Visit to the regional education authority, vocational schools section. They buy by open tender and want a tabletop conveyor and sorting station for teaching control: a workpiece is set down, carried along, recognised and sorted by the pupil's own program. Volume is 600 a year.

**Workpieces (theirs, fixed).** Round pots, 40 mm across and 25 mm high, from 14 g plastic to 200 g metal. Some are plastic with a metallised skin. Metal must be told from plain plastic. One kind leaves to the front, where a pupil can pick it up. The other runs out at the far end.

**Transport.** Both directions, 50 to 100 mm/s, over at least 230 mm.

**Connection (theirs, fixed).** A 15-pin high-density D-sub lead carries twelve on/off signals and 24 V DC. The station may draw 12 W in normal running. Pupils plug sensors and actuators with three-pole M8 plugs to IEC 61076-2-104. The rooms have no compressed air.

**Add-ons.** Their existing accessories fasten into 5 mm T-slots at 20 mm pitch.

**Storage.** It goes into a cupboard bay 350 long, 260 deep and 170 high, with its supply lead unplugged. One pupil carries it, so 3.5 kg at most.

**Use.** Dry classrooms, and pupils' hands everywhere. A faulty program may leave any output on for a 90-minute lesson. If a finger jams the transport, it must stall at no more than 75 N. When power fails, everything stops and the sorter returns to one known position.

**Repair.** The tender scores this: a school technician must be able to change any wearing part with hand tools within an hour.

**Price.** The tender ceiling leaves us about €400 works cost per station, bought parts included. Processes and suppliers are open.

## Design

**What a 40 mm pot asks of the layout**

The loads are small and the space is tight. The heaviest workpiece weighs 2 N. If something holds it while the transport runs on, rubbery friction of up to 1.4 pushes with 0.2 × 9.81 × 1.4 = 2.7 N. That is my load case for the drive and the sorter. The other load is pupils' hands.

The base comes first, because the T-slots are given. A solid aluminium plate of 300 x 200 x 20 weighs 3.2 kg and uses up nearly the whole mass limit. An extruded 6063 profile of the same size, slotted on both faces and hollow between, has about 1,660 mm² of section: 1,660 × 300 × 2.7 g/cm³ = 1.34 kg. It only needs sawing and anodising.

The conveyor runs the full length of the plate, with 278 mm between roller axes. A plain flat belt needs crowned rollers and a tension adjuster. Two endless 4 mm polyurethane cords, 16 mm apart, track in grooves. Their path is 2 × 278 + π × 24 = 631 mm, so a 595 mm ring is stretched 6% and needs no tensioner. I estimate their pull on each roller at 80 N.

The sorted pot has to reach the front. From the belt top at 85 mm above the table down to the foot of the chute is 62 mm. At 20° the chute takes 170 mm of depth, and the station becomes about 285 mm deep, too much for the bay. At 29° it takes 112 mm, and a pot slides as long as friction is below tan 29° = 0.55. The chute's floor points about a millimetre above the front cord, so a pot tipping over that cord already lies at nearly the full slope.

Both ends of the lane are closed, because a 200 g pot could otherwise roll off the table onto a foot, at the far end or, in reverse, at the loading end. Two trays for 40 mm pots would have to fold to fit in the 42 mm of length that the bay leaves free. So the loading end gets a fixed stop, which holds a pot with its centre still 5 mm inside the roller's axis, and only the far end gets a tray. It lies 2 mm below the belt top, and its walls are as high as the cheeks. A pot's front edge is over the tray before the pot can tip, and the cords push it on until it lies behind them. One more pot can wait on the cords. Another behind it would stand at x = 331.5 − 20 − 2 × 40 = 231.5 mm, in the gate's way. Whether light pots slide fully onto the tray is to be tested; one that stops short is pushed on by the next. Stop and tray leave less than 4 mm to the cords, too little for a finger.

**Drive**

A gear motor in line with the roller would stand about 77 mm behind the cheek (10 for mounts and plate, 24 for the gearbox, 43 for the motor and its cap) and bring the depth to 264 mm. A right-angle worm unit lies along the cheek and stays inside the plate's rear edge. The motor turns at 6,000 rpm and the gearbox is 100:1, so the roller turns at 60 rpm: π × 24 mm × 1 rev/s = 75 mm/s. The held pot rubs on the cords, and its weight presses them onto the channel's floor, where they can rub as much again: 2 × 2.7 N × 12 mm = 0.065 N m against 0.2 N m rated. Stall is 0.6 N m, or 50 N at the cords. A resettable fuse then opens.

The roller runs in two flanged 686 ball bearings, one in each cheek, which share the 80 N. The gearbox shaft enters the roller from behind and a journal pin from the front, each held by a set screw. If the gearbox were also bolted hard to the cheek, any bend error would load the shaft. So it rides on its shaft, and a plate on two rubber mounts takes only the torque.

Both supports are U-shapes in 2.5 mm 304, formed in one die, with the same 13 mm axle hole. On the idler side two acetal bushes bring that hole down to a fixed 6 mm axle. The channel between the supports is one folded piece of 1.5 mm 304: floor, lane walls 41 mm apart, drilled flanges, the tabs that set the supports' spacing, and a ledge for the chute.

**A gate that holds without power**

Air is ruled out. A servo wants a pulse signal, which an on/off output doesn't give, and it stays where it is when power fails. A solenoid with a return spring suits both points. Since an output may stay on for a lesson, it must be rated for continuous duty, and its pull counts warm: 1.5 N at the start of a 12.7 mm stroke.

The gate lies at 60° across the lane, so a pot slides off along it if friction is below cot 60° = 0.58. But 2.7 N at the tip, on a lever of 33 mm, puts 13 N into a link acting 7.1 mm from the pivot. A spring that held this directly would beat the solenoid many times over. So crank and link form a toggle that stands 0.7 mm past centre with the gate out. The push goes into the side of a guide slot, and the spring needs only 0.5 N. Rubber buffers stop both ends.

The solenoid hangs behind the lane on a folded bracket. Held by the flange alone, I estimate that the bracket yields from about 11 N of a hand's push. A second fixing, a 20 mm post under the channel floor, closes the loop. Its strength is still to be tested.

**Seeing the pot**

A fork light barrier looks through holes in the cheeks near the loading end. With its arm upright it would reach about 180 mm. Tilted to 43°, the arm tops out at 149 mm and the fork's bridge still clears a passing pot by 7 mm. The inductive sensor's face is flush with the lane wall, so a pot passes within 1 mm of it, against a 2.5 mm nominal range.

**Making and wiring it**

At 600 a year and €400, I keep tooling to what earns it. Thirteen pieces are laser-cut stainless sheet, most of them folded. Rollers, pins and bushes are turned, and the gate is milled. One bush serves three places in the gate module. Only the distributor housing and the relay cover are moulded, because posts, ribs and cable notches come free with the mould.

The distributor has twelve M8 sockets at 14.5 mm pitch, which leaves 4.5 mm between 10 mm plug nuts. Square collars between ribs take plug pull and torque off the solder. Two relays run and reverse the motor. The plugged leads pass through a slotted duct that stores their spare length, and no cable moves.

For assembly, the gate drive goes onto the channel first. The cords are slipped over channel and rollers, and the supports close from the ends, the drive support with its end stop already on. Motor, axle and end tray follow. The relay module is wired and closed while the conveyor stands beside its place, because afterwards the motor sits over it. Then come the conveyor, fork, chute, distributor and duct.

**Check against the note**

- Bay 350 x 260 x 170: met, at about 344 x 228 x 149 mm over end stop, end tray, chute tray and fork arm.
- Mass 3.5 kg: about 3.3 kg estimated without stop button and larger solenoid, to be weighed.
- Transport: met by calculation at 75 mm/s both ways, within 50 to 100. From a loading point at x = 22 mm to the idler axis is 263 mm, against 230 asked.
- Workpieces to 200 g: drive torque met with one pot held, at 0.065 of 0.2 N m. Sliding off the gate and down the chute is to be tested with worn and dirty pots.
- Metal from plastic: not assured for aluminium, otherwise to be tested. Aluminium and thin metallised skins shorten an inductive sensor's range. Aluminium leaves about 0.4 × 2.5 = 1 mm, no more than the gap can be, so I need a sensor with full range on all metals or a guide that brings the pot closer.
- 12 W: met by calculation with the present solenoid only. Sensors 40 mA, solenoid 170, relays 54 and motor 160 make 0.42 A, or 10.2 W, which leaves about 75 mA for the lamps.
- Connection and T-slots: met. D-sub pins 1 to 12 serve twelve three-pole M8 sockets, pins 13 to 15 the supply, and the slots are 5.2 mm wide at 20 mm pitch.
- Stall at 75 N: 50 N by calculation, to be tested.
- Output left on: the solenoid is rated for it; its temperature is to be tested, and so is the motor's. With four or more heavy pots held on the cords it is missed: 4 × 0.065 = 0.26 N m against 0.2 rated. The motor needs a cut-out that opens before it overheats.
- Power failure: missed. The run relay drops, but the spring puts the gate across only when the lane is clear. The spring's 1.9 N leaves about 0.4 N at the gate's tip, so a heavy pot beside the gate can hold it back. To push aside a pot that resists with 2.7 N, the spring needs at least 1.9 × 2.7 / 0.4 = 13 N with the gate drawn back. A pot wedged between gate and front wall, beyond x = 235 mm, holds against any spring, so gate, spring and solenoid must be designed anew, which may not fit within the 12 W.
- Repair within an hour: to be tested. Changing a cord means lifting off the conveyor and taking off the end tray and both supports, the price of endless cords.
- €400: not costed, which must be done before release. The shared U-die, folded sheet, repeated bush and only two moulds serve it.

Some weak spots stay open, as does the missing stop button. The end stop is held at the rear only and bends at about 68 N at its free end, so it must be held at the front too. With a pot in the tray and one waiting, the next keeps the gate from swinging out, so the program must stop the belt before it gets there, until a pupil has emptied the tray. The motor can bear two 200 g pots held on running cords (2 × 0.065 = 0.13 N m); a third brings it to 0.195 N m before bearing and cord losses, a fourth overloads it, and the fuse may stay closed. A faulty program won't stop the belt here, hence the cut-out. A 200 g pot leaning on the gate can lock it against the solenoid, so the program must set the gate before the pot arrives. The new gate drive has to overcome both kinds of blockage. The fork arm bends at about 28 N sideways at its end (28 × 86 mm over 11.1 mm³ is 217 MPa, about yield) and needs thicker sheet or a rib. There is no stop button, and between sensors the position comes from timing alone. A finger or hair drawn in at a roller is pulled with up to 50 N, and at 17 N (0.2 N m over 12 mm) the fuse never opens, so a latching stop button at the front must cut the motor's 24 V, and releasing it must not start the belt, even if the program has left the run output on. That takes a third relay, which holds itself in and can pick up only while the run relay is off. Its 27 mA come out of the 75 mA left for the lamps. Its room on the relay board, the button's place and the leads have to be worked out, within the 0.2 kg that button and larger solenoid share.

**Caught fingers and a gate held back**

The model that follows doesn't yet have the changes for these two. Both hold up its release: the first because pupils could be hurt, the second because the brief demands a known position.

design.py (build123d, millimetres) builds the pieces and their assembly, and ends with product, the parts list, where each made piece names the folder of its shop programs. Its other words: bodies: what moves as one, the first standing still; joins: how the copies of a body hold; joints: a tree, each at 0 in the pose drawn; after: joints that move first; holds_by: the pair that keeps a setting, or hand, or load; lifts_off: kept on by its weight, or free to be pulled out; stops: copies that meet at the end of a range; loops: pins that close a linkage; couples: gears, screws, belts and cables; springs: their two ends; cables: drawn only; order: each copy with the way it comes from, and how far; show: about six seconds of the product at work; carries: the load of its use; yearly: how many are made in a year; spec: the ratings, loads, sizes and flows of such a product; turn: leaves its place by turning; drives: what moves each axis; tools: tool points with their payload; unit: two parts of one bought reducer or screw. Part 1 of 3:

FILE: design.py
"""Tabletop conveyor and sorting station: two round belts, a solenoid gate, a chute, two sensors and an M8 distributor on a slotted plate."""
from math import acos, asin, atan2, cos, degrees, radians, sin, sqrt, tan

from build123d import *


UP = (Align.CENTER, Align.CENTER, Align.MIN)
DOWN = (Align.CENTER, Align.CENTER, Align.MAX)
LEAD_IN = 0.3
CLEAR = {3: 3.4, 4: 4.3}  # clearance holes by thread
FIXING_HOLE, WASHER_T, CLINCH_D = 4.5, 0.8, 4.2  # for the M4 slot screws, their washers, and M3 clinch nuts

# Base plate: 20 series profile, slot 5
PLATE_L, PLATE_W, PLATE_T = 300, 200, 20
SLOT_PITCH = 20
SLOT_GAP, SLOT_LIP, SLOT_WIDE, SLOT_SHOULDER, SLOT_DEPTH = 5.2, 1.8, 11, 3, 6.5
CORE_D = 4.3
HOLLOW_W, HOLLOW_H, HOLLOW_WAIST = 12, 16, 4
PLATE_EDGE_R = 1.5
SLOTS = [SLOT_PITCH * (k + 0.5) for k in range(PLATE_W // SLOT_PITCH)]
NUT_L, NUT_W, NUT_H, NUT_RIDGE_W, NUT_RIDGE_H = 12, 10.4, 3.5, 4.9, 1.3

# Stainless sheet; every inside bend radius is one thickness
SHEET, THICK = 1.5, 2.5
RELIEF_W, RELIEF_PAST = 2, 1

# Conveyor
CONVEYOR_X, CONVEYOR_L, LANE_Y = -5, 303, 135
SUPPORT_L, SUPPORT_W, SUPPORT_H, SUPPORT_R = 49, 49, 75, 2
AXLE_IN, AXLE_H = 12.5, 51
TOP_HOLE_IN, TOP_HOLE_H, TOP_HOLE_D = 10, 69, 4
TAB_SCREW_IN, TAB_SCREW_H = 7, 41.5
FOOT_HOLE_IN, SUPPORT_SLOTS = 31, SLOTS[6:8]  # a key reaches these screws between roller and channel
INNER = SUPPORT_W / 2 - THICK
DRIVE_X, IDLER_X = CONVEYOR_X + AXLE_IN, CONVEYOR_X + CONVEYOR_L - AXLE_IN
AXLE_Z = PLATE_T + AXLE_H
FRONT_Y, REAR_Y = LANE_Y - SUPPORT_W / 2, LANE_Y + SUPPORT_W / 2

ROLLER_D, CORD_D, CORD_PITCH_D, CORD_SPACING, ROLLER_CHAMFER = 25, 4, 24, 16, 0.5
BELT_Z = AXLE_Z + (CORD_PITCH_D + CORD_D) / 2
BEARING_BORE, BEARING_D, BEARING_W, BEARING_RACE = 6, 13, 5, 8.2  # 686-2Z
BEARING_FLANGE_D, BEARING_FLANGE_T, RACE_W, RACE_DEPTH = 15, 1.1, 1.4, 0.4  # F686-2Z
SEAT_D = BEARING_D - 0.01  # M7
IDLER_L, IDLER_BORE = 40.5, 11
DRIVE_L, DRIVE_HUB_L, DRIVE_HUB_D, SET_SCREW_AT, SET_SCREW_L, JOURNAL_L = 39, 41.2, 8, 15, 8, 20
AXLE_D, AXLE_HEAD_D, AXLE_HEAD_H, AXLE_TAIL = 5.98, 10, 1.5, 2.5
SPACER_D, SPACER_RECESS_D = BEARING_D - 0.05, AXLE_HEAD_D + 0.2
SPACER_FLANGE_D, SPACER_FLANGE_T, SPACER_NOSE_D, SPACER_NOSE_H = 16, 1, 8, 0.4
CLIPS = {3.2: (7, 0.6), 5: (11, 0.7)}  # DIN 6799 by groove: outside, thickness
CLIP_PLAY = 0.05
IDLER_AXLE = (AXLE_D, AXLE_HEAD_D, AXLE_HEAD_H, SUPPORT_W - AXLE_HEAD_H + CLIP_PLAY, 5, AXLE_TAIL)

END_PLAY, TAB_PLAY = 0.5, 0.2  # between the channel and each cheek, along and across
CHANNEL_X, CHANNEL_L = CONVEYOR_X + CONVEYOR_L / 2, CONVEYOR_L - 2 * (SUPPORT_L + END_PLAY)
CORD_GAP = 0.3  # the cords run clear of the floor until a workpiece weighs on them
CHANNEL_Z = BELT_Z - CORD_D - CORD_GAP - SHEET
CHANNEL_H, FLANGE_OUT = 15 + CORD_GAP, 35
RAIL_Z = CHANNEL_Z + CHANNEL_H
RAIL_HOLE_OUT, RAIL_PITCH, RAIL_HOLE_COUNT = 29.5, 16, 13
RAIL_HOLES = [RAIL_PITCH * (k - (RAIL_HOLE_COUNT - 1) / 2) for k in range(RAIL_HOLE_COUNT)]
GAP_FROM, GAP_TO = 122 - CHANNEL_X, 235 - CHANNEL_X
FRONT_RAIL_HOLES = [x for x in RAIL_HOLES if not GAP_FROM - CLEAR[4] < x < GAP_TO + CLEAR[4]]
FLOOR_HALF = INNER - 2 * SHEET - RELIEF_PAST
TAB_W, TAB_DROP, TAB_OUT, TAB_LEAD_IN = 10, 24, INNER - TAB_PLAY, 2
TAB_X, TAB_HOLE_Z = CONVEYOR_L / 2 - SUPPORT_L + TAB_SCREW_IN, PLATE_T + TAB_SCREW_H - CHANNEL_Z

# Ends of the lane: a stop behind the drive support and a tray beyond the idler support, both as high as the cheeks
END_DROP, END_TRAY_L, END_TRAY_FROM, END_TRAY_BACK, END_TRAY_LOW = 2, 36, 1, 47, 2  # the tray's floor lies a little below the belt's top
END_Z = BELT_Z - END_DROP - THICK
END_H, END_HOLE_Z = PLATE_T + SUPPORT_H - END_Z, PLATE_T + TOP_HOLE_H - END_Z
END_TRAY_OUT = SUPPORT_W / 2 + TAB_PLAY + THICK
END_STOP_HOLE_IN, END_STOP_LEG = 22, 27.5

# Right-angle gear motor; it lies along the rear cheek, and places on it are taken from its shaft
GEARBOX_FROM, GEARBOX_TO, GEARBOX_H, GEARBOX_T, GEARBOX_WALL = -15, 31, 32, 22, 1.5
GEARBOX_HOLES, GEARBOX_THREAD = [(-9, 9), (-9, -9), (24, -9)], 4.5
PAD_D, PAD_H, BOSS_D, SHAFT_D, SHAFT_L, SHAFT_FLAT, FLAT_L = 6.5, 2, 9, 6, 25, 2.5, 10.5
CAN_D, CAN_L, CAN_UP, ROTOR_SHAFT_D, TERMINAL_OUT, CAP_L, CAP_NOZZLE = 24.4, 31, 3.5, 2, 8, 7, 5
GEAR_RATIO, MOTOR_RPM, MOTOR_CABLE_D = 100, 6000, 3.2
MOTOR_PLATE_EDGE = 5.5
MOUNTS, MOUNT_D, MOUNT_H, MOUNT_DISC, MOUNT_STUD = [(-6, -34), (12, -34)], 8, 8, 1, 6  # two rubber mounts take the torque, and let the motor follow the roller

# Gate module; its origin is the pivot, on top of the rear flange
GATE_X, GATE_Y = CHANNEL_X + RAIL_HOLES[10], LANE_Y + RAIL_HOLE_OUT
GATE_SWING, GATE_OVER = 60, 0.2  # it swings a little past its place as the toggle goes through centre
GATE_HUB_R, GATE_FACE_L, GATE_TIP_X = 7, 34.5, 22.5
GATE_ELBOW, GATE_THROAT_X, GATE_INSIDE_R = (28.5, -18), 20, 3.5
GATE_BOTTOM, GATE_TOP, GATE_BOSS_Z, GATE_BOSS_R = 9, 17.5, 2.5, 4.4
NOSE_Z, NOSE_DEPTH, GATE_ROUND = 7, 4, 2
WING_FROM, WING_TO, WING_Y, WING_T, WING_Z = 22.5, 33, 1, 3.5, 3
TAIL_L = 20
# Crank and link are a toggle. With the gate out, the link stands just past square to the plunger, so a workpiece's push goes into the deck and not into the spring.
CRANK_R, CRANK_ANGLE, CRANK_Z, CRANK_BOSS_R, CRANK_PIN_D, CRANK_PIN_L, CRANK_PIN_Z = 8, -30, 5.5, 3.4, 3, 12, 2
CRANK_HOLE = CRANK_PIN_D - 0.02
LINK_L, LINK_W, LINK_PLAY, LINK_RELIEF_AT, LINK_RELIEF_R, PAST_CENTRE = 13, 6.6, 0.05, (5.5, 6.2), 5.5, 0.7
CRANK, CRANK_BACK = [(CRANK_R * cos(radians(a)), CRANK_R * sin(radians(a))) for a in (CRANK_ANGLE, CRANK_ANGLE + GATE_SWING)]
KNEE_X, KNEE_Y = CRANK[0] + PAST_CENTRE, CRANK[1] + sqrt(LINK_L**2 - PAST_CENTRE**2)
KNEE_PIN_D, KNEE_PIN_L, GUIDE_PLAY, GUIDE_PAST = 4, 30, 0.2, 1
STROKE = KNEE_X - CRANK_BACK[0] + sqrt(LINK_L**2 - (KNEE_Y - CRANK_BACK[1]) ** 2)
BUFFER_D, BUFFER_BORE, POST_H, BUFFER_ALONG_WING, BUFFER_ASIDE = 10, 4, 8, 24.5, 2
PIVOT_D, PIVOT_HEAD_D, PIVOT_HEAD_H, PIVOT_TAIL, PIVOT_PLAY = 3.98, 6, 1, 2.2, 0.2
PIVOT_HOLE = 4.2
BUSH_D, BUSH_BORE, BUSH_L, BUSH_FLANGE_D, BUSH_FLANGE_T, BUSH_PRESS = 6, 4.12, 5, 8, 1, 0.06  # pressing in closes the bore to 4.05
LINK_Z = SHEET + BUSH_FLANGE_T
HOOD_TOP, HOOD_FRONT, HOOD_BACK, HOOD_BOTTOM = 20.5, -5, 33.5, -14
PIVOT_PIN = (PIVOT_D, PIVOT_HEAD_D, PIVOT_HEAD_H, HOOD_TOP + SHEET + PIVOT_PLAY, 3.2, PIVOT_TAIL)
HOOD_FRONT_X, HOOD_BACK_X = (-6.5, 35), (-2, 28.5)
HOOD_SCREWS, HOOD_SETTING = [(4, -8.5), (22, -8.5)], 1.2  # slots set the gate's end play
SHELF_POST_L, SHELF_POST_Y, TONGUE_W, TONGUE_EDGE = 20, -13.5, 12, 4.5  # a post, clinched flush in the channel's floor, carries the solenoid's shelf by a tongue
TONGUE_PLAY = 0.3  # the tongue slides in under the post, and its screw draws it up
BRACKET_BACK, BRACKET_LEFT, BRACKET_BOTTOM, BRACKET_ARM_TOP = HOOD_BACK - SHEET, -11.5, -CHANNEL_H - SHELF_POST_L - TONGUE_PLAY, -5.5
SOLENOID_L, SOLENOID_S, SOLENOID_FRAME, COIL_D = 50, 30, 2, 25.6
SOLENOID_Z = BRACKET_BOTTOM + SHEET + SOLENOID_S / 2
SOLENOID_HOLES, SOLENOID_SETTING = [(-12, -8), (-38, 8)], 3  # from its face; slots let the plunger close as the gate meets its buffer
PLUNGER_D, PLUNGER_IN, PLUNGER_NOSE, CONE_L, CONE_TIP_D, POLE_GAP, COLLAR_D, COLLAR_AT = 10, 31, 4.5, 14, 4, 0.4, 14, 6
SPRING_OUTER, SPRING_WIRE, SPRING_COILS, SPRING_FITTED, SPRING_FREE = 11.8, 0.7, 14, 30, 34.5  # 0.5 N with the gate out, 1.9 N drawn back; free, it leaves the plunger in its bore
SOLENOID_X = KNEE_X - COLLAR_AT - SPRING_FITTED
SHELF_FRONT, RIB_FRONT = KNEE_Y - SOLENOID_S / 2, 22
SHELF_POST = (SOLENOID_X - SOLENOID_L / 2, SHELF_POST_Y)
SHELF_POST_SEAT = (GATE_X + SHELF_POST[0] - CHANNEL_X, RAIL_HOLE_OUT + SHELF_POST_Y)  # the same place on the channel
OUT_BUFFER = (KNEE_X + sqrt(((BUSH_D + BUSH_PRESS + BUFFER_D) / 2) ** 2 - BUFFER_ASIDE**2), KNEE_Y + BUFFER_ASIDE)  # under the deck, it meets the knee's roller
BACK_BUFFER = tuple(Vector(BUFFER_ALONG_WING, WING_Y + WING_T + BUFFER_D / 2).rotate(Axis.Z, GATE_SWING))[:2]  # on the deck, it meets the gate's wing

# Chute and foot
CHUTE_X, CHUTE_W, CHUTE_SLOPE = 208, 44.5, 29  # the floor aims at the front cord's top, so a workpiece that tips over the cord lies at nearly the full slope
CHUTE_Y, CHUTE_Z = 13, PLATE_T + 2 * SHEET  # where the floor's top meets the lip's
CHUTE_L, CHUTE_WALL, CHUTE_WALL_FROM, CHUTE_TAPER = 118, 10, 3, 14.5
LEDGE_W, LEDGE_L = 36, 11  # bent down from the channel's floor, it carries the chute's top end
MOUTH_W, MOUTH_Y = 48, -13  # the floor is cut back here, clear of the tipping workpiece
LEDGE_Y = CHUTE_Y + (CHANNEL_Z + SHEET - CHUTE_Z + SHEET / cos(radians(CHUTE_SLOPE))) / tan(radians(CHUTE_SLOPE)) - LANE_Y
CHUTE_FLANGE_W, CHUTE_FLANGE_FROM, CHUTE_SKIRT = 14.5, 16, 9
CHUTE_HOLES, CHUTE_HOLE_OUT = [31 + RAIL_PITCH * k for k in range(5)], 6.5
CHUTE_SLOT_AT, CHUTE_SLOT_L, CHUTE_SLOT_W = 70, 50, 5.5
LIP_L, LIP_W = 20, 36
TRAY_FRONT, TRAY_STOP_H, TRAY_SIDE_H, TRAY_SIDE_FROM, TRAY_SIDE_TO = -27.5, 20.5, 13.5, -23, 9
FOOT_W, FOOT_END, FOOT_SCREW_Y, FOOT_SPARE_HOLES = 42, 108, SLOTS[4], (67, 103)
TRAY_HALF = CHUTE_W / 2 - 2 * SHEET - 0.25

# Fork light barrier; u runs up the bracket's arm, v across it
FORK_TILT = 43
ARM_FROM, ARM_TO, ARM_W, ARM_CHAMFER = -9.5, 90.5, 15, 11
ARM_SLOT = (-1, 14.5)
FORK_BACK, FORK_T, FORK_W, FORK_GAP, FORK_L, FORK_BAR = -12.5, 10, 70, 50, 75, 25
FORK_SEAT_FROM, FORK_SCREW_U, FORK_SCREW_Y = 76, 84, (117, 162)
KNOB_U, KNOB_Y, KNOB_D = ARM_TO + 3, 164, 5.8
BEAM_OUT = SUPPORT_L - 2 * TOP_HOLE_IN  # the beam passes through the cheeks' inner holes
SEAT_L = LANE_Y + FORK_W / 2 - FRONT_Y - 2
FORK_PIVOT = (CONVEYOR_X + TOP_HOLE_IN, PLATE_T + TOP_HOLE_H)

# Inductive sensor
CLAMP_L, CLAMP_S, CLAMP_SCREW_IN, CLAMP_BORE = 19, 10, 4.5, 4.05
CLAMP_X, CLAMP_Y = CHANNEL_X + RAIL_HOLES[3], LANE_Y - RAIL_HOLE_OUT
SENSOR_D, SENSOR_OFFSET, SENSOR_BARREL, SENSOR_L = 4, 10, 24, 35
SENSOR_FACE_Y = LANE_Y - INNER + SHEET

# Distributor; its origin is the middle of its underside
BOX_X, BOX_Y, BOX_L, BOX_W, BOX_H, BOX_WALL, DRAFT = 64, 26, 126, 40, 15, 1.8, 1
SOCKET_PITCH, SOCKET_ROW, SOCKET_FIRST = 14.5, 13, -20
SOCKETS = [(SOCKET_FIRST + SOCKET_PITCH * k, side * SOCKET_ROW) for side in (-1, 1) for k in range(6)]
SOCKET_D, SOCKET_H, RING_D, RING_H = 9.4, 5.5, 11, 0.8  # M8 x 1 to IEC 61076-2-104
SOCKET_PINS = {"1": (1.7, 0), "3": (-1.7, 0), "4": (0, 1.7)}  # female, seen from the mating face
SQUARE_S, SQUARE_H, SQUARE_PLAY, RIB_T = 9.7, 2.5, 0.1, 1.4  # a socket's square collar lies under the roof and between two ribs, which take a plug's pull and torque
PLASTIC_PLAY, LAMP_PRESS = 0.2, 0.05
LAMP_D, LAMP_L = 2.4, 6.8
LAMPS = [(x + 6.8, y / SOCKET_ROW * 16) for x, y in SOCKETS]
LABEL_L, LABEL_W, LABEL_T, LABEL_SUNK = 10, 6.5, 1.8, 0.5
LABELS = [(x, y / SOCKET_ROW * 4) for x, y in SOCKETS] + [(-55.5, -5)]
DSUB_X, DSUB_CENTRES, DSUB_WINDOW, DSUB_H, DSUB_HOLE = -36, 25, (11, 19.4), 6.2, 3.2  # DE-15 to IEC 60807-3
BOX_SCREWS, BOX_BOSS_D, BOX_HEAD_D, BOX_HEAD_DEPTH = [(-55.5, SLOTS[1] - BOX_Y), (SOCKETS[-1][0], SLOTS[1] - BOX_Y)], 6.5, 6, 3.6
BOARD_T = 1.6
BOARD_TOP = BOX_H - BOX_WALL - DSUB_H
BOARD_FROM, BOARD_TO, BOARD_W, BOARD_BOSS_HOLE = -49, 60.6, 35.4, 7.5
BOARD_SCREWS, BOARD_POST_D, BOARD_PILOT, BOARD_HOLE = [(SOCKET_FIRST + SOCKET_PITCH * k, 0) for k in (0.5, 2.5, 4.5)], 4.4, 1.7, 2.4
BOX_LID_T, BOX_LID_PLAY = 1.5, 0.2
PLUG_NUT_D, PLUG_NUT_H, PLUG_D, PLUG_L, PLUG_NECK_D, PLUG_NECK_L = 10, 6.5, 9.4, 27, 7, 1.5
PLUGGED = [0, 1, 6, 7, 8]
SOCKET_TOP = PLATE_T + BOX_H + RING_H + SOCKET_H

# Relay module; its origin is the middle of its underside
RELAY_X, RELAY_Y, COVER_L, COVER_W, COVER_H, COVER_WALL, COVER_R = 80, 180, 78, 38, 35, 1.8, 3
EAR_L, EAR_W, EAR_T = 13, 13, 2
RELAY_SCREWS = [(side * (COVER_L + EAR_L) / 2, side * SLOT_PITCH / 2) for side in (-1, 1)]
RELAY_BOARD_L, RELAY_BOARD_W, STANDOFF_H, STANDOFF_D, STANDOFF_HOLE = 71, 32, 6, 4.2, 3.2
STANDOFFS = [(-30, -11), (-30, 11), (30, 11)]
HEADER_L, HEADER_H, HEADER_PITCH, HEADER_X = 11.5, 6, 2.5, 23  # JST XH side entry
CONTROL_HEADER_Y = (-10.5, 0.5)
NOTCH_PINCH, NOTCH_H = 0.6, 11.2  # the notches pinch the sheaths and so take a pull off the plugs

# Cable duct; its origin is the middle of the floor's front edge
DUCT_X, DUCT_Y, DUCT_L, DUCT_W, DUCT_H, DUCT_T = 153, 5.5, 110, 30, 43, 1.3
DUCT_WALL = [(DUCT_W / 2, 0, 3.5), (DUCT_W / 2, 27.5, 2), (11.6, 33.5, 1.7), (13.7, 37, 1.8), (13.7, DUCT_H - DUCT_T, 1.8), (10, DUCT_H - DUCT_T, 0)]
DUCT_SKIRT_Z = 29.5
DUCT_SLOT_W, DUCT_SLOT_PITCH, DUCT_SLOT_Z = 4.6, 10, 7
DUCT_SLOTS = [8 + DUCT_SLOT_PITCH * k for k in range(10)]
DUCT_SCREW_Y = (SLOTS[0], SLOTS[5])
CABLE_D = 4.2

WORKPIECE_D, WORKPIECE_H, WORKPIECE_BORE, WORKPIECE_FLOOR, WORKPIECE_X = 40, 25, 33, 4, 22


def rounded(corners):
    """A face through corners (x, y), or (x, y, r) where a corner is rounded."""
    points = [Vector(c[0], c[1]) for c in corners]
    ends = []
    for k, (corner, p) in enumerate(zip(corners, points)):
        if len(corner) < 3 or not corner[2]:
            ends.append((p, None, p))
            continue
        a, b = (points[k - 1] - p).normalized(), (points[(k + 1) % len(points)] - p).normalized()
        half, r = acos(a.dot(b)) / 2, corner[2]
        ends.append((p + a * (r / tan(half)), p + (a + b).normalized() * (r / sin(half) - r), p + b * (r / tan(half))))
    edges = []
    for (start, middle, end), following in zip(ends, ends[1:] + ends[:1]):
        if middle is not None:
            edges.append(Edge.make_three_point_arc(start, middle, end))
        if (following[0] - end).length > 1e-6:
            edges.append(Edge.make_line(end, following[0]))
    face = Face(Wire(edges))
    return face if face.normal_at().Z > 0 else -face


def beside(line, t):
    """The line that runs t to the left of a line of corners (x, y, r), with concentric radii."""
    points = [Vector(c[0], c[1]) for c in line]
    lefts = [Vector(0, 0, 1).cross((b - a).normalized()) for a, b in zip(points, points[1:])]
    out = []
    for corner, p, a, b in zip(line, points, lefts[:1] + lefts, lefts + lefts[-1:]):
        q = p + (a + b) * (t / (1 + a.dot(b)))
        out.append((q.X, q.Y, corner[2] and corner[2] + (-t if a.cross(b).Z > 0 else t)))
    return out


def wall(line, t):
    """Corners of a wall of thickness t that lies to the left of the line."""
    return line + beside(line, t)[::-1]


def folded(points, t):
    """Section of sheet that lies to the left of the points and is bent at each of them."""
    turns = [(b[0] - a[0]) * (c[1] - b[1]) - (b[1] - a[1]) * (c[0] - b[0]) for a, b, c in zip(points, points[1:], points[2:])]
    radii = [0, *(2 * t if turn > 0 else t for turn in turns), 0]
    return rounded(wall([(*p, r) for p, r in zip(points, radii)], t))


def both_sides(half):
    """A line and its mirror image in x, from left to right."""
    return [(-c[0], *c[1:]) for c in half[::-1]] + half


def turned(profile):
    """A solid of revolution about z from (r, z) corners."""
    with BuildPart() as part:
        with BuildSketch(Plane.XZ):
            add(rounded(profile))
        revolve(axis=Axis.Z)
    return part.part


# ---------------------------------------------------------------- plate and conveyor


def t_slot():
    """Corners of one slot, from its mouth at y = 0 into the profile."""
    floor = SLOT_WIDE / 2 - (SLOT_DEPTH - SLOT_SHOULDER)
    return both_sides([(floor, SLOT_DEPTH, 1), (SLOT_WIDE / 2, SLOT_SHOULDER, 0.6), (SLOT_WIDE / 2, SLOT_LIP, 0.4), (SLOT_GAP / 2, SLOT_LIP, 0.4), (SLOT_GAP / 2, 0, 0.4)])


def make_base_plate():
    slot = t_slot()
    outline = [(0, 0, PLATE_EDGE_R), *((y + a, b, r) for y in SLOTS for a, b, r in slot), (PLATE_W, 0, PLATE_EDGE_R)]
    outline += [(PLATE_W - b, PLATE_T / 2 + a, r) for a, b, r in slot]
    outline += [(PLATE_W - y, PLATE_T - z, r) for y, z, r in outline]
    hollow = [(0, -HOLLOW_H / 2 - 0.8, 2), (HOLLOW_W / 2, -HOLLOW_WAIST / 2, 5), (HOLLOW_W / 2, HOLLOW_WAIST / 2, 5)]
    with BuildPart() as part:
        with BuildSketch(Plane.YZ):
            add(rounded(outline))
            with Locations(*[(y, PLATE_T / 2) for y in SLOTS]):
                Circle(CORE_D / 2, mode=Mode.SUBTRACT)
            with Locations(*[(y + SLOT_PITCH / 2, PLATE_T / 2) for y in SLOTS[:-1]]):
                add(rounded(hollow + [(-y, -z, r) for y, z, r in hollow]), mode=Mode.SUBTRACT)
        extrude(amount=PLATE_L)
    return part.part


def support(slot_side):
    """The U of both supports; x runs from the conveyor's end toward its middle."""
    with BuildPart() as part:
        with BuildSketch(Plane.YZ):
            add(folded(both_sides([(SUPPORT_W / 2, 0), (SUPPORT_W / 2, SUPPORT_H)]), THICK))
        extrude(amount=SUPPORT_L)
        fillet(part.edges().filter_by(Axis.Y).group_by(Axis.Z)[-1], SUPPORT_R)
        with BuildSketch(Plane.XZ):
            with Locations((AXLE_IN, AXLE_H)):
                Circle(BEARING_D / 2)
            with Locations((TOP_HOLE_IN, TOP_HOLE_H), (SUPPORT_L - TOP_HOLE_IN, TOP_HOLE_H)):
                Circle(TOP_HOLE_D / 2)  # M4, for fork, end stop and end tray; only the drive support's inner ones are plain, for the fork's beam
            with Locations((SUPPORT_L - TAB_SCREW_IN, TAB_SCREW_H)):
                Circle(CLEAR[3] / 2)
        extrude(amount=SUPPORT_W, both=True, mode=Mode.SUBTRACT)
        with Locations(*[(FOOT_HOLE_IN, slot_side * (y - LANE_Y)) for y in SUPPORT_SLOTS]):
            Cylinder(FIXING_HOLE / 2, THICK, align=UP, mode=Mode.SUBTRACT)
    return part.part


def make_idler_support():
    return support(-1)


def make_drive_support():
    with BuildPart() as part:
        add(support(1))
        with BuildSketch(Plane.XZ):  # threads for the end stop and the motor's mounts
            with Locations((END_STOP_HOLE_IN, TOP_HOLE_H)):
                Circle(4 / 2)  # M4
            with Locations(*[(AXLE_IN + x, AXLE_H + z) for x, z in MOUNTS]):
                Circle(3 / 2)  # M3
        extrude(amount=-SUPPORT_W, mode=Mode.SUBTRACT)
    return part.part


def make_belt_channel():
    with BuildPart() as part:
        with BuildSketch(Plane.YZ):
            add(folded(both_sides([(INNER, 0), (INNER, CHANNEL_H - SHEET), (FLANGE_OUT, CHANNEL_H - SHEET)]), SHEET))
        extrude(amount=CHANNEL_L / 2, both=True)
        with Locations((GAP_FROM, -FLOOR_HALF, 0)):  # the way out to the chute
            Box(GAP_TO - GAP_FROM, FLANGE_OUT, CHANNEL_H, align=(Align.MIN, Align.MAX, Align.MIN), mode=Mode.SUBTRACT)
        Box(2 * TAB_X + TAB_W, 2 * FLOOR_HALF, SHEET, align=UP)
        with Locations((CHUTE_X - CHANNEL_X, MOUTH_Y, 0)):
            Box(MOUTH_W, FLOOR_HALF, SHEET, align=(Align.CENTER, Align.MAX, Align.MIN), mode=Mode.SUBTRACT)
        with BuildSketch(Plane.YZ.offset(CHUTE_X - CHANNEL_X)):  # the chute's ledge
            tip = (LEDGE_Y - LEDGE_L * cos(radians(CHUTE_SLOPE)), SHEET - LEDGE_L * sin(radians(CHUTE_SLOPE)))
            add(folded([(0, SHEET), (LEDGE_Y, SHEET), tip], SHEET))
        extrude(amount=LEDGE_W / 2, both=True)
        for x in (-TAB_X, TAB_X):
            with BuildSketch(Plane.YZ.offset(x)):
                add(folded(both_sides([(TAB_OUT - SHEET, 0), (TAB_OUT - SHEET, -TAB_DROP)]), SHEET))
            extrude(amount=TAB_W / 2, both=True)
        chamfer(part.edges().filter_by(Axis.Y).group_by(Axis.Z)[0], TAB_LEAD_IN)
        with BuildSketch(Plane.XZ):
            with Locations((-TAB_X, TAB_HOLE_Z), (TAB_X, TAB_HOLE_Z)):
                Circle(CLINCH_D / 2)
        extrude(amount=INNER, both=True, mode=Mode.SUBTRACT)
        with Locations(*[(x, RAIL_HOLE_OUT) for x in RAIL_HOLES], *[(x, -RAIL_HOLE_OUT) for x in FRONT_RAIL_HOLES]):
            Cylinder(CLEAR[4] / 2, CHANNEL_H, align=UP, mode=Mode.SUBTRACT)
        with Locations(SHELF_POST_SEAT):
            Cylinder(STANDOFF_D / 2, SHEET, align=UP, mode=Mode.SUBTRACT)
    return part.part


def roller_rim(z0, z1):
    """Corners of a roller's outside from z0 to z1, with its two round grooves."""
    r, c, root = ROLLER_D / 2, ROLLER_CHAMFER, (CORD_PITCH_D - CORD_D) / 2
    grooves = [corner for z in (-CORD_SPACING / 2, CORD_SPACING / 2) for corner in ((r, z - CORD_D / 2), (root, z - CORD_D / 2, CORD_D / 2), (root, z + CORD_D / 2, CORD_D / 2), (r, z + CORD_D / 2))]
    return [(r - c, z0), (r, z0 + c), *grooves, (r, z1 - c), (r - c, z1)]


def make_idler_roller():
    end, seat = IDLER_L / 2, SEAT_D / 2
    bore = [(seat + LEAD_IN, end), (seat, end - LEAD_IN), (seat, end - BEARING_W), (IDLER_BORE / 2, end - BEARING_W)]  # bearing seats
    return turned(roller_rim(-end, end) + bore + [(r, -z) for r, z in bore[::-1]])


def make_drive_roller():
    """A journal pin and the motor's shaft pass through the two bearings into its bore."""
    end, hub, r = DRIVE_L / 2, DRIVE_HUB_L / 2, SHAFT_D / 2
    bore = [(DRIVE_HUB_D / 2, end), (DRIVE_HUB_D / 2, hub), (r + LEAD_IN, hub), (r, hub - LEAD_IN)]  # 6 H7
    with BuildPart() as part:
        add(turned(roller_rim(-end, end) + bore + [(r, -z) for r, z in bore[::-1]]))
        with BuildSketch(Plane.XZ):
            with Locations((0, -SET_SCREW_AT), (0, SET_SCREW_AT)):
                Circle(4 / 2)  # M4 set screws
        extrude(amount=ROLLER_D, mode=Mode.SUBTRACT)
    return part.part


def race(r, width):
    """Corners of a bearing's ball track at radius r, from the flange's side on."""
    near, far = (BEARING_W - width) / 2, (BEARING_W + width) / 2
    return [(r, 0), (r, near), (r - RACE_DEPTH, near), (r - RACE_DEPTH, far), (r, far), (r, BEARING_W)]


def make_flanged_ring():
    r, flange = BEARING_D / 2, BEARING_FLANGE_D / 2
    return turned([(flange, 0), (flange, BEARING_FLANGE_T), (r, BEARING_FLANGE_T), (r, BEARING_W - LEAD_IN), (r - LEAD_IN, BEARING_W), *race(BEARING_RACE / 2 + 0.05, RACE_W - 0.1)[::-1]])


def make_grooved_ring():
    return turned([(BEARING_BORE / 2, 0), *race(BEARING_RACE / 2, RACE_W), (BEARING_BORE / 2, BEARING_W)])


def pin_profile(d, head_d, head_h, groove_at, groove, tail):
    """A headed pin that stands along +z from under its head, with a groove for a DIN 6799 clip."""
    r, c, past = d / 2, LEAD_IN, groove_at + CLIPS[groove][1] + CLIP_PLAY
    head = [(0, -head_h), (head_d / 2 - c, -head_h), (head_d / 2, c - head_h), (head_d / 2, 0), (r, 0)]
    return head + [(r, groove_at), (groove / 2, groove_at), (groove / 2, past), (r, past), (r, groove_at + tail - c), (r - c, groove_at + tail), (0, groove_at + tail)]


def make_idler_axle():
    return turned(pin_profile(*IDLER_AXLE))


def make_axle_bush():
    r, flange, bore, recess = SPACER_D / 2, THICK + SPACER_FLANGE_T, BEARING_BORE / 2, SPACER_RECESS_D / 2
    outside = [(r - LEAD_IN, 0), (r, LEAD_IN), (r, THICK), (SPACER_FLANGE_D / 2, THICK), (SPACER_FLANGE_D / 2, flange), (SPACER_NOSE_D / 2, flange), (SPACER_NOSE_D / 2, flange + SPACER_NOSE_H)]
    return turned(outside + [(bore, flange + SPACER_NOSE_H), (bore, AXLE_HEAD_H), (recess, AXLE_HEAD_H), (recess, 0)])


def make_motor_plate():
    (left, top), _, (right, low) = GEARBOX_HOLES
    (last, bottom), e = MOUNTS[-1], MOTOR_PLATE_EDGE
    with BuildPart() as part:
        with BuildSketch():
            add(rounded([(left - e, top + e, e), (left - e, bottom - e, e), (last + e, bottom - e, e), (right + e, low - e, e), (right + e, low + e, e), (0, top + e, e)]))
            Circle(BOSS_D / 2, mode=Mode.SUBTRACT)
            with Locations(*GEARBOX_HOLES, *MOUNTS):
                Circle(CLEAR[3] / 2, mode=Mode.SUBTRACT)
        extrude(amount=THICK)
    return part.part


def make_mount_stud():  # the rubber is bonded to it at z = 0
    tip = MOUNT_DISC + MOUNT_STUD
    return turned([(0, 0), (MOUNT_D / 2, 0), (MOUNT_D / 2, MOUNT_DISC), (3 / 2, MOUNT_DISC), (3 / 2, tip - LEAD_IN), (3 / 2 - LEAD_IN, tip), (0, tip)])  # M3


def make_mount_rubber():
    with BuildPart() as part:
        Cylinder(MOUNT_D / 2, MOUNT_H - 2 * MOUNT_DISC)
    return part.part


def make_belt():
    with BuildPart() as part:
        with BuildSketch(Plane.XZ, mode=Mode.PRIVATE) as loop:
            SlotCenterToCenter(IDLER_X - DRIVE_X, CORD_PITCH_D)
        with BuildSketch(Plane.YZ):
            with Locations((0, CORD_PITCH_D / 2)):
                Circle(CORD_D / 2)
        sweep(path=loop.sketch.wire())
    return part.part


def end_corners(part):
    """The top corners of an end stop or end tray, which hands can touch."""
    return [e for e in part.edges() if abs(e.length - THICK) < 1e-6 and e.center().Z > END_H - 1e-6]


def make_end_stop():
    """x runs from the conveyor's end toward its middle; the leg lies on the rear cheek."""
    out, back = SUPPORT_W / 2 + THICK, -2 * THICK - TAB_PLAY
    with BuildPart() as part:
        with BuildSketch():
            add(folded([(END_STOP_LEG, out), (back, out), (back, -INNER)], THICK))
        extrude(amount=END_H)
        fillet(end_corners(part), SUPPORT_R)
        with BuildSketch(Plane.XZ):
            with Locations((TOP_HOLE_IN, END_HOLE_Z), (END_STOP_HOLE_IN, END_HOLE_Z)):
                Circle(CLEAR[4] / 2)
        extrude(amount=-SUPPORT_W, mode=Mode.SUBTRACT)
    return part.part


def make_end_tray():
    """x runs outward from the idler support's end; the walls reach back along its cheeks."""
    bend, joint = 2 * THICK + RELIEF_PAST, RELIEF_W + RELIEF_PAST
    with BuildPart() as part:
        with BuildSketch(Plane.YZ.offset(RELIEF_W)):
            add(folded(both_sides([(END_TRAY_OUT, 0), (END_TRAY_OUT, END_H)]), THICK))
        extrude(amount=END_TRAY_L - bend - RELIEF_W)
        with BuildSketch(Plane.XZ):  # the floor and the end wall
            add(folded([(END_TRAY_FROM, 0), (END_TRAY_L, 0), (END_TRAY_L, END_H)], THICK))
        extrude(amount=END_TRAY_OUT - 2 * THICK - 0.25, both=True)
        for y in (-END_TRAY_OUT, END_TRAY_OUT - THICK):
            with BuildSketch(Plane.XZ.offset(-y)):
                Polygon((-END_TRAY_BACK, END_TRAY_LOW), (0, END_TRAY_LOW), (0, bend), (joint, bend), (joint, END_H), (-END_TRAY_BACK, END_H), align=None)
            extrude(amount=-THICK)
        fillet(end_corners(part), SUPPORT_R)
        with BuildSketch(Plane.XZ):
            with Locations((-TOP_HOLE_IN, END_HOLE_Z), (TOP_HOLE_IN - SUPPORT_L, END_HOLE_Z)):
                Circle(CLEAR[4] / 2)
        extrude(amount=SUPPORT_W, both=True, mode=Mode.SUBTRACT)
    return part.part


# ---------------------------------------------------------------- gear motor: z points out along a shaft, y up


def make_gearbox():
    length, middle, back, worm_z = GEARBOX_TO - GEARBOX_FROM, (GEARBOX_FROM + GEARBOX_TO) / 2, -PAD_H - GEARBOX_T, -PAD_H - GEARBOX_T / 2
    with BuildPart() as part:
        with BuildSketch(Plane.XY.offset(-PAD_H)):
            with Locations((middle, 0)):
                RectangleRounded(length, GEARBOX_H, 3)
        extrude(amount=-GEARBOX_T)
        with BuildSketch(Plane.XY.offset(-5)):
            with Locations((middle, 0)):
                RectangleRounded(length - 2 * GEARBOX_WALL, GEARBOX_H - 2 * GEARBOX_WALL, 3 - GEARBOX_WALL)
        extrude(amount=back + 5 + GEARBOX_WALL, mode=Mode.SUBTRACT)
        with Locations(*GEARBOX_HOLES):
            Cylinder(PAD_D / 2, PAD_H, align=DOWN)
            Cylinder(3 / 2, GEARBOX_THREAD, align=DOWN, mode=Mode.SUBTRACT)
        Cylinder(BOSS_D / 2, PAD_H, align=DOWN)
        Cylinder(SHAFT_D / 2 + 0.02, -back, align=DOWN, mode=Mode.SUBTRACT)
        with Locations((GEARBOX_TO, CAN_UP, worm_z)):
            Cylinder(3.2, 2 * GEARBOX_WALL, rotation=(0, 90, 0), mode=Mode.SUBTRACT)
        for x, y, wheels in ((21, -7, ((7.4, -15, 4), (3, -21, 6))), (12.3, -7, ((5.5, -21, 3), (3, -11.5, 6.5)))):
            with Locations((x, y, -5)):
                Cylinder(1, GEARBOX_T - 4, align=DOWN)
            for r, z, width in wheels:
                with Locations((x, y, z)):
                    Cylinder(r, width, align=UP)
    return part.part


def make_gearbox_shaft():
    with BuildPart() as part:
        Cylinder(SHAFT_D / 2, SHAFT_L, align=UP)
        chamfer(part.edges().sort_by(Axis.Z)[-1], 0.4)
        with Locations((0, SHAFT_FLAT, SHAFT_L - FLAT_L)):
            Box(SHAFT_D, 1, FLAT_L, align=(Align.CENTER, Align.MIN, Align.MIN), mode=Mode.SUBTRACT)
        Cylinder(SHAFT_D / 2, PAD_H + GEARBOX_T, align=DOWN)
        with Locations((0, 0, -5.1)):
            Cylinder(11, 6.4, align=DOWN)  # the last wheel and its hub
            Cylinder(4, 17.3, align=DOWN)
    return part.part


def make_motor():
    r, bore = CAN_D / 2, ROTOR_SHAFT_D / 2 + 0.02
    with BuildPart() as part:
        add(turned([(bore, 0), (r, 0, 1), (r, -CAN_L), (3.2, -CAN_L), (3.2, -CAN_L - 2), (bore, -CAN_L - 2), (bore, 2 - CAN_L), (r - 0.8, 2 - CAN_L), (r - 0.8, -2), (bore, -2)]))
        with BuildSketch(Plane.XY.offset(-5)):  # two ferrite magnets
            Circle(r - 0.8)
            Circle(8.7, mode=Mode.SUBTRACT)
            Rectangle(CAN_D, 6, mode=Mode.SUBTRACT)
        extrude(amount=-16)
        with Locations((-TERMINAL_OUT, 0, -CAN_L), (TERMINAL_OUT, 0, -CAN_L)):
            Box(0.6, 3, 4, align=DOWN)
    return part.part


def make_motor_cap():  # it covers the terminals, and its nozzle grips the lead's sheath
    r, top, bore = CAN_D / 2, -CAN_L - CAP_L, MOTOR_CABLE_D / 2
    return turned([(r, -CAN_L), (r, top, 2), (bore + 2, top, 1), (bore + 1.2, top - CAP_NOZZLE), (bore, top - CAP_NOZZLE), (bore, top + 1.5), (r - 1.5, top + 1.5), (r - 1.5, -CAN_L)])


def make_motor_rotor():  # with its worm
    shaft = ROTOR_SHAFT_D / 2
    with BuildPart() as part:
        add(turned([(0, 22), (shaft, 22), (shaft, 17), (3, 17), (3, 4), (shaft, 4), (shaft, -2.1), (2.5, -2.1), (7, -4), (7, -6), (8.3, -6), (8.3, -20), (7, -20), (7, -22), (3, -23.5), (3, 2.1 - CAN_L), (shaft, 2.1 - CAN_L), (shaft, -CAN_L - 1.5), (0, -CAN_L - 1.5)]))
        with Locations((0, 0, -13)), PolarLocations(8.3, 3):
            Box(4, 2, 14, mode=Mode.SUBTRACT)
    return part.part


# ---------------------------------------------------------------- gate module


def gate_outline():
    """The deflecting face touches the hub's circle, and lies along the rail when the gate is drawn back."""
    c, s = cos(radians(GATE_SWING)), sin(radians(GATE_SWING))
    tip = (GATE_FACE_L * c - GATE_HUB_R * s, -GATE_FACE_L * s - GATE_HUB_R * c)
    heel = (-GATE_HUB_R / s, 0)
    tail = (heel[0] + TAIL_L * c, TAIL_L * s)
    return [(*tip, 1), (GATE_TIP_X, tip[1], 1), (*GATE_ELBOW, 2), (GATE_THROAT_X - 3, WING_Y, GATE_INSIDE_R), (WING_TO, WING_Y), (WING_TO, WING_Y + WING_T), (WING_FROM - 6, WING_Y + WING_T, GATE_INSIDE_R), (*tail, 5), (*heel, GATE_HUB_R)]


def gate_boss():
    """Hub and crank in one outline, which tapers toward the crank."""
    taper = asin((GATE_BOSS_R - CRANK_BOSS_R) / CRANK_R) / 2
    half = [(-GATE_BOSS_R, GATE_BOSS_R * tan(radians(45) + taper), GATE_BOSS_R), (CRANK_R + CRANK_BOSS_R, CRANK_BOSS_R * tan(radians(45) - taper), CRANK_BOSS_R)]
    return rounded(half + [(x, -y, r) for x, y, r in half[::-1]]).rotate(Axis.Z, CRANK_ANGLE)


def make_gate():
    outline = gate_outline()
    tip_y = outline[0][1]
    with BuildPart() as part:
        with BuildSketch(Plane.YZ):  # the nose and the wing, rounded below
            add(rounded([(tip_y, NOSE_Z, GATE_ROUND), (tip_y + NOSE_DEPTH, NOSE_Z), (tip_y + NOSE_DEPTH, GATE_BOTTOM), (tip_y, GATE_BOTTOM)]))
        extrude(amount=WING_TO)
        with BuildSketch(Plane.YZ.offset(WING_FROM)):
            add(rounded([(WING_Y, WING_Z, GATE_ROUND), (WING_Y + WING_T, WING_Z), (WING_Y + WING_T, GATE_BOTTOM), (WING_Y, GATE_BOTTOM)]))
        extrude(amount=WING_TO - WING_FROM)
        with Locations((0, 0, GATE_BOTTOM)):
            Box(100, 100, GATE_TOP - GATE_BOTTOM, align=UP)
        with BuildSketch():
            add(rounded(outline))
        extrude(amount=GATE_TOP, mode=Mode.INTERSECT)
        with BuildSketch(Plane.XY.offset(CRANK_Z)):  # hub and crank
            add(gate_boss())
        extrude(amount=GATE_BOTTOM - CRANK_Z)
        with Locations((0, 0, GATE_BOSS_Z)):
            Cylinder(GATE_BOSS_R, CRANK_Z - GATE_BOSS_Z, align=UP)
        Cylinder(BUSH_D / 2, GATE_TOP, align=UP, mode=Mode.SUBTRACT)
        with Locations(CRANK):
            Cylinder(CRANK_HOLE / 2, GATE_TOP, align=UP, mode=Mode.SUBTRACT)
        chamfer([e for e in part.edges().filter_by(GeomType.CIRCLE) if e.is_closed and e.radius < CRANK_BOSS_R], LEAD_IN)
    return part.part


def make_pivot_bush():
    r, bore = (BUSH_D + BUSH_PRESS) / 2, BUSH_BORE / 2
    return turned([(bore, -BUSH_FLANGE_T), (BUSH_FLANGE_D / 2, -BUSH_FLANGE_T), (BUSH_FLANGE_D / 2, 0), (r, 0), (r, BUSH_L - LEAD_IN), (r - LEAD_IN, BUSH_L), (bore, BUSH_L)])


def make_pivot_pin():
    return turned(pin_profile(*PIVOT_PIN))


def bracket_deck():
    """The deck, with the guide of the knee's roller; it is open to the left, where the knee pin comes in."""
    back, r = BRACKET_BACK - 2 * SHEET, (BUSH_D + BUSH_PRESS + GUIDE_PLAY) / 2
    end, rear, front = KNEE_X + GUIDE_PAST + r, KNEE_Y + r, KNEE_Y - r
    guide = [(BRACKET_LEFT, rear, 1), (end, rear, r), (end, front, r), (BRACKET_LEFT, front, 1)]
    return [(HOOD_FRONT_X[0], HOOD_FRONT, 2), (HOOD_FRONT_X[1], HOOD_FRONT, 2), (HOOD_BACK_X[1], back), (BRACKET_LEFT, back), *guide, (BRACKET_LEFT, 2, 2)]


def bracket_back():
    """The rear wall in x and z, between its two bends."""
    top, bottom, left = -SHEET, BRACKET_BOTTOM + 2 * SHEET, SOLENOID_X - SOLENOID_L
    return [(HOOD_BACK_X[1], top), (BRACKET_LEFT, top), (BRACKET_LEFT, BRACKET_ARM_TOP, 1), (left, BRACKET_ARM_TOP, 2), (left, bottom), (HOOD_BACK_X[1], bottom)]


def bracket_shelf():
    """The solenoid's shelf, which reaches under the channel to its post and runs on as a rib along the wall."""
    left, right, back = SOLENOID_X - SOLENOID_L, HOOD_BACK_X[1], BRACKET_BACK - 2 * SHEET
    tongue = [(SHELF_POST[0] + side * TONGUE_W / 2, SHELF_POST_Y - TONGUE_EDGE, TONGUE_EDGE) for side in (-1, 1)]
    return [(left, back), (left, SHELF_FRONT, 2), *tongue, (SOLENOID_X, SHELF_FRONT, 2), (SOLENOID_X, RIB_FRONT, 2), (right, RIB_FRONT, 2), (right, back)]


def make_gate_bracket():
    inside = BRACKET_BACK - SHEET
    with BuildPart() as part:
        with BuildSketch():
            add(rounded(bracket_deck()))
        extrude(amount=SHEET)
        with BuildSketch(Plane.YZ.offset(BRACKET_LEFT)):
            add(folded([(inside - 2 * SHEET, 0), (inside, 0), (inside, -2 * SHEET)], SHEET))
        extrude(amount=HOOD_BACK_X[1] - BRACKET_LEFT)
        with BuildSketch(Plane.XZ.offset(-BRACKET_BACK)):
            add(rounded(bracket_back()))
            with Locations(*HOOD_SCREWS):
                Circle(CLINCH_D / 2, mode=Mode.SUBTRACT)
        extrude(amount=SHEET)
        with BuildSketch(Plane.YZ.offset(SOLENOID_X - SOLENOID_L)):
            add(folded([(inside - 2 * SHEET, BRACKET_BOTTOM), (BRACKET_BACK, BRACKET_BOTTOM), (BRACKET_BACK, BRACKET_BOTTOM + 3 * SHEET)], SHEET))
        extrude(amount=HOOD_BACK_X[1] - SOLENOID_X + SOLENOID_L)
        with BuildSketch(Plane.XY.offset(BRACKET_BOTTOM)):
            add(rounded(bracket_shelf()))
            with Locations(SHELF_POST):
                Circle(CLEAR[3] / 2, mode=Mode.SUBTRACT)
        extrude(amount=SHEET)
        with Locations(OUT_BUFFER, BACK_BUFFER):
            Cylinder(STANDOFF_D / 2, SHEET, align=UP, mode=Mode.SUBTRACT)
        with BuildSketch():
            with Locations((0, 0), (RAIL_PITCH, 0)):
                Circle(CLEAR[4] / 2)
            with Locations(*[(SOLENOID_X + x, KNEE_Y + y) for x, y in SOLENOID_HOLES]):
                SlotCenterToCenter(SOLENOID_SETTING, CLEAR[3])
        extrude(amount=-BRACKET_BOTTOM, both=True, mode=Mode.SUBTRACT)
    return part.part


def hood_roof():
    back = HOOD_BACK - 2 * SHEET
    return [(HOOD_FRONT_X[0], HOOD_FRONT, 2), (HOOD_FRONT_X[1], HOOD_FRONT, 2), (HOOD_BACK_X[1], back), (HOOD_BACK_X[0], back)]


def make_hood():
    inside, under = HOOD_BACK - SHEET, HOOD_TOP - SHEET
    with BuildPart() as part:
        with BuildSketch(Plane.XY.offset(under)):
            add(rounded(hood_roof()))
            Circle(PIVOT_HOLE / 2, mode=Mode.SUBTRACT)
        extrude(amount=SHEET)
        with BuildSketch(Plane.YZ.offset(HOOD_BACK_X[0])):
            add(folded([(inside - 2 * SHEET, under), (inside, under), (inside, HOOD_BOTTOM)], SHEET))
        extrude(amount=HOOD_BACK_X[1] - HOOD_BACK_X[0])
        with BuildSketch(Plane.XZ):
            with Locations(*HOOD_SCREWS):
                SlotCenterToCenter(HOOD_SETTING, CLEAR[3], rotation=90)
        extrude(amount=-HOOD_BACK, mode=Mode.SUBTRACT)
    return part.part


def make_link():  # from the crank pin to the knee pin
    with BuildPart() as part:
        with BuildSketch():
            with Locations((LINK_L / 2, 0)):
                SlotCenterToCenter(LINK_L, LINK_W)
            with Locations(LINK_RELIEF_AT):  # room for the gate's hub
                Circle(LINK_RELIEF_R, mode=Mode.SUBTRACT)
            for x, d in ((0, CRANK_PIN_D), (LINK_L, KNEE_PIN_D)):
                with Locations((x, 0)):
                    Circle((d + LINK_PLAY) / 2, mode=Mode.SUBTRACT)
        extrude(amount=THICK)
    return part.part


def make_solenoid_frame():  # z points out along the plunger, y up
    with BuildPart() as part:
        Box(SOLENOID_S, SOLENOID_S, SOLENOID_L, align=DOWN)
        with Locations((0, 0, -SOLENOID_FRAME)):
            Box(SOLENOID_S, SOLENOID_S - 2 * SOLENOID_FRAME, SOLENOID_L - 2 * SOLENOID_FRAME, align=DOWN, mode=Mode.SUBTRACT)
        Cylinder(PLUNGER_D / 2 + 0.05, SOLENOID_FRAME, align=DOWN, mode=Mode.SUBTRACT)
        with BuildSketch(Plane.XZ):
            with Locations(*[(x, z) for z, x in SOLENOID_HOLES]):
                Circle(3 / 2)  # M3
        extrude(amount=SOLENOID_S, mode=Mode.SUBTRACT)
    return part.part


def make_solenoid_coil():  # with its guide tube and conical pole
    r, bore, back, floor = COIL_D / 2, PLUNGER_D / 2 + 0.05, SOLENOID_FRAME - SOLENOID_L, -PLUNGER_IN - STROKE - POLE_GAP
    return turned([(0, back), (r, back), (r, -SOLENOID_FRAME), (bore, -SOLENOID_FRAME), (bore, floor + CONE_L), (CONE_TIP_D / 2 + 0.05, floor), (0, floor)])


def make_plunger():  # its origin is the knee pin
    r, tip = PLUNGER_D / 2, -COLLAR_AT - SPRING_FITTED - PLUNGER_IN
    collar = [(r, 1 - COLLAR_AT), (COLLAR_D / 2, 1 - COLLAR_AT), (COLLAR_D / 2, -COLLAR_AT), (r, -COLLAR_AT)]
    with BuildPart() as part:
        add(turned([(0, PLUNGER_NOSE), (r - 0.5, PLUNGER_NOSE), (r, PLUNGER_NOSE - 0.5), *collar, (r, tip + CONE_L), (CONE_TIP_D / 2, tip), (0, tip)]))
        Cylinder(KNEE_PIN_D / 2 - 0.01, PLUNGER_D, rotation=(90, 0, 0), mode=Mode.SUBTRACT)
    return part.part


def tube(outer, bore, length):
    return turned([(bore / 2, 0), (outer / 2, 0), (outer / 2, length), (bore / 2, length)])


def make_return_spring():
    return tube(SPRING_OUTER, SPRING_OUTER - 2 * SPRING_WIRE, SPRING_FITTED)

# ---------------------------------------------------------------- chute


def make_chute():
    """y runs up the slope, and z = 0 is the top of the floor."""
    half, bend = CHUTE_W / 2, CHUTE_WALL - 2 * SHEET
    lip = (-LIP_L * cos(radians(CHUTE_SLOPE)), LIP_L * sin(radians(CHUTE_SLOPE)))
    end = CHUTE_L - CHUTE_TAPER
    with BuildPart() as part:
        with BuildSketch(Plane.XZ.offset(-CHUTE_WALL_FROM)):
            add(folded(both_sides([(half, -SHEET), (half, CHUTE_WALL)]), SHEET))
        extrude(amount=CHUTE_WALL_FROM - CHUTE_L)
        with BuildSketch(Plane.YZ):  # the walls run out level at the top, under the passing workpiece
            Polygon((CHUTE_L, SHEET), (CHUTE_L, CHUTE_WALL), (end, CHUTE_WALL), align=None)
        extrude(amount=CHUTE_W, both=True, mode=Mode.SUBTRACT)
        with BuildSketch(Plane.YZ):  # the left wall makes way for its flange
            Polygon((CHUTE_FLANGE_FROM - RELIEF_W, bend - RELIEF_PAST), (CHUTE_FLANGE_FROM, bend - RELIEF_PAST), (CHUTE_FLANGE_FROM, bend), (CHUTE_L, bend), (CHUTE_L, CHUTE_WALL), (CHUTE_FLANGE_FROM - RELIEF_W, CHUTE_WALL), align=None)
        extrude(amount=-CHUTE_W, mode=Mode.SUBTRACT)
        with BuildSketch(Plane.XZ.offset(-CHUTE_FLANGE_FROM)):
            skirt = SHEET - half - CHUTE_FLANGE_W
            add(folded([(skirt, CHUTE_WALL - CHUTE_SKIRT), (skirt, CHUTE_WALL - SHEET), (-half, CHUTE_WALL - SHEET), (-half, bend - SHEET)], SHEET))
        extrude(amount=CHUTE_FLANGE_FROM - end)
        with BuildSketch(Plane.YZ):  # the lip that is spot welded to the foot
            add(folded([(CHUTE_WALL_FROM + 1, 0), (0, 0), lip], SHEET))
        extrude(amount=LIP_W / 2, both=True)
        with BuildSketch():
            with Locations((0, CHUTE_SLOT_AT)):
                SlotOverall(CHUTE_SLOT_L, CHUTE_SLOT_W, rotation=90)
            with Locations(*[(-half - CHUTE_HOLE_OUT, y) for y in CHUTE_HOLES]):
                Circle(CLEAR[4] / 2)
        extrude(amount=CHUTE_WALL, both=True, mode=Mode.SUBTRACT)
    return part.part


def make_chute_foot():
    with BuildPart() as part:
        with BuildSketch(Plane.YZ):
            add(folded([(TRAY_FRONT, TRAY_STOP_H), (TRAY_FRONT, 0), (FOOT_END, 0)], SHEET))
        extrude(amount=TRAY_HALF, both=True)
        with BuildSketch(Plane.XZ.offset(-TRAY_SIDE_FROM)):
            add(folded(both_sides([(CHUTE_W / 2, 0), (CHUTE_W / 2, TRAY_SIDE_H)]), SHEET))
        extrude(amount=TRAY_SIDE_FROM - TRAY_SIDE_TO)
        with Locations((0, TRAY_SIDE_TO + RELIEF_W)):
            Box(FOOT_W, FOOT_END - TRAY_SIDE_TO - RELIEF_W, SHEET, align=(Align.CENTER, Align.MIN, Align.MIN))
        tops = [e for e in part.edges() if abs(e.length - SHEET) < 1e-6 and e.center().Z > TRAY_SIDE_H - 1e-6]
        fillet(tops + list(part.edges().filter_by(Axis.Z).group_by(Axis.Y)[-1]), SHEET)
        with Locations(*[(0, y) for y in (FOOT_SCREW_Y, *FOOT_SPARE_HOLES)]):
            Cylinder(FIXING_HOLE / 2, SHEET, align=UP, mode=Mode.SUBTRACT)
    return part.part


# ---------------------------------------------------------------- sensors: x is u, y is v, z points to the front from the cheek's face


def arm_outline():
    """The arm, with a relief beside the seat's bend."""
    half, relief = ARM_W / 2, [(FORK_SEAT_FROM - THICK, -ARM_W / 2), (FORK_SEAT_FROM - THICK, RELIEF_PAST - ARM_W / 2 + 0.5, 1), (FORK_SEAT_FROM, RELIEF_PAST - ARM_W / 2 + 0.5, 1)]
    return [(ARM_FROM, half, 2), (ARM_FROM, -half, 2), *relief, (FORK_SEAT_FROM, -half), (ARM_TO, -half), (ARM_TO, half - ARM_CHAMFER, 2), (ARM_TO - ARM_CHAMFER, half, 2)]


def make_fork_bracket():
    with BuildPart() as part:
        with BuildSketch():
            add(rounded(arm_outline()))
            with Locations((sum(ARM_SLOT) / 2, 0)):
                SlotCenterToCenter(ARM_SLOT[1] - ARM_SLOT[0], CLEAR[4], mode=Mode.SUBTRACT)
        extrude(amount=THICK)
        with BuildSketch(Plane.YZ.offset(FORK_SEAT_FROM)):  # the fork's seat
            add(folded([(FORK_BACK + 2 * THICK + RELIEF_PAST, THICK), (FORK_BACK, THICK), (FORK_BACK, -SEAT_L)], THICK))
        extrude(amount=ARM_TO - FORK_SEAT_FROM)
        with BuildSketch(Plane.XZ):
            with Locations(*[(FORK_SCREW_U, FRONT_Y - y) for y in FORK_SCREW_Y]):
                Circle(CLEAR[4] / 2)
        extrude(amount=-FORK_BACK, mode=Mode.SUBTRACT)
    return part.part
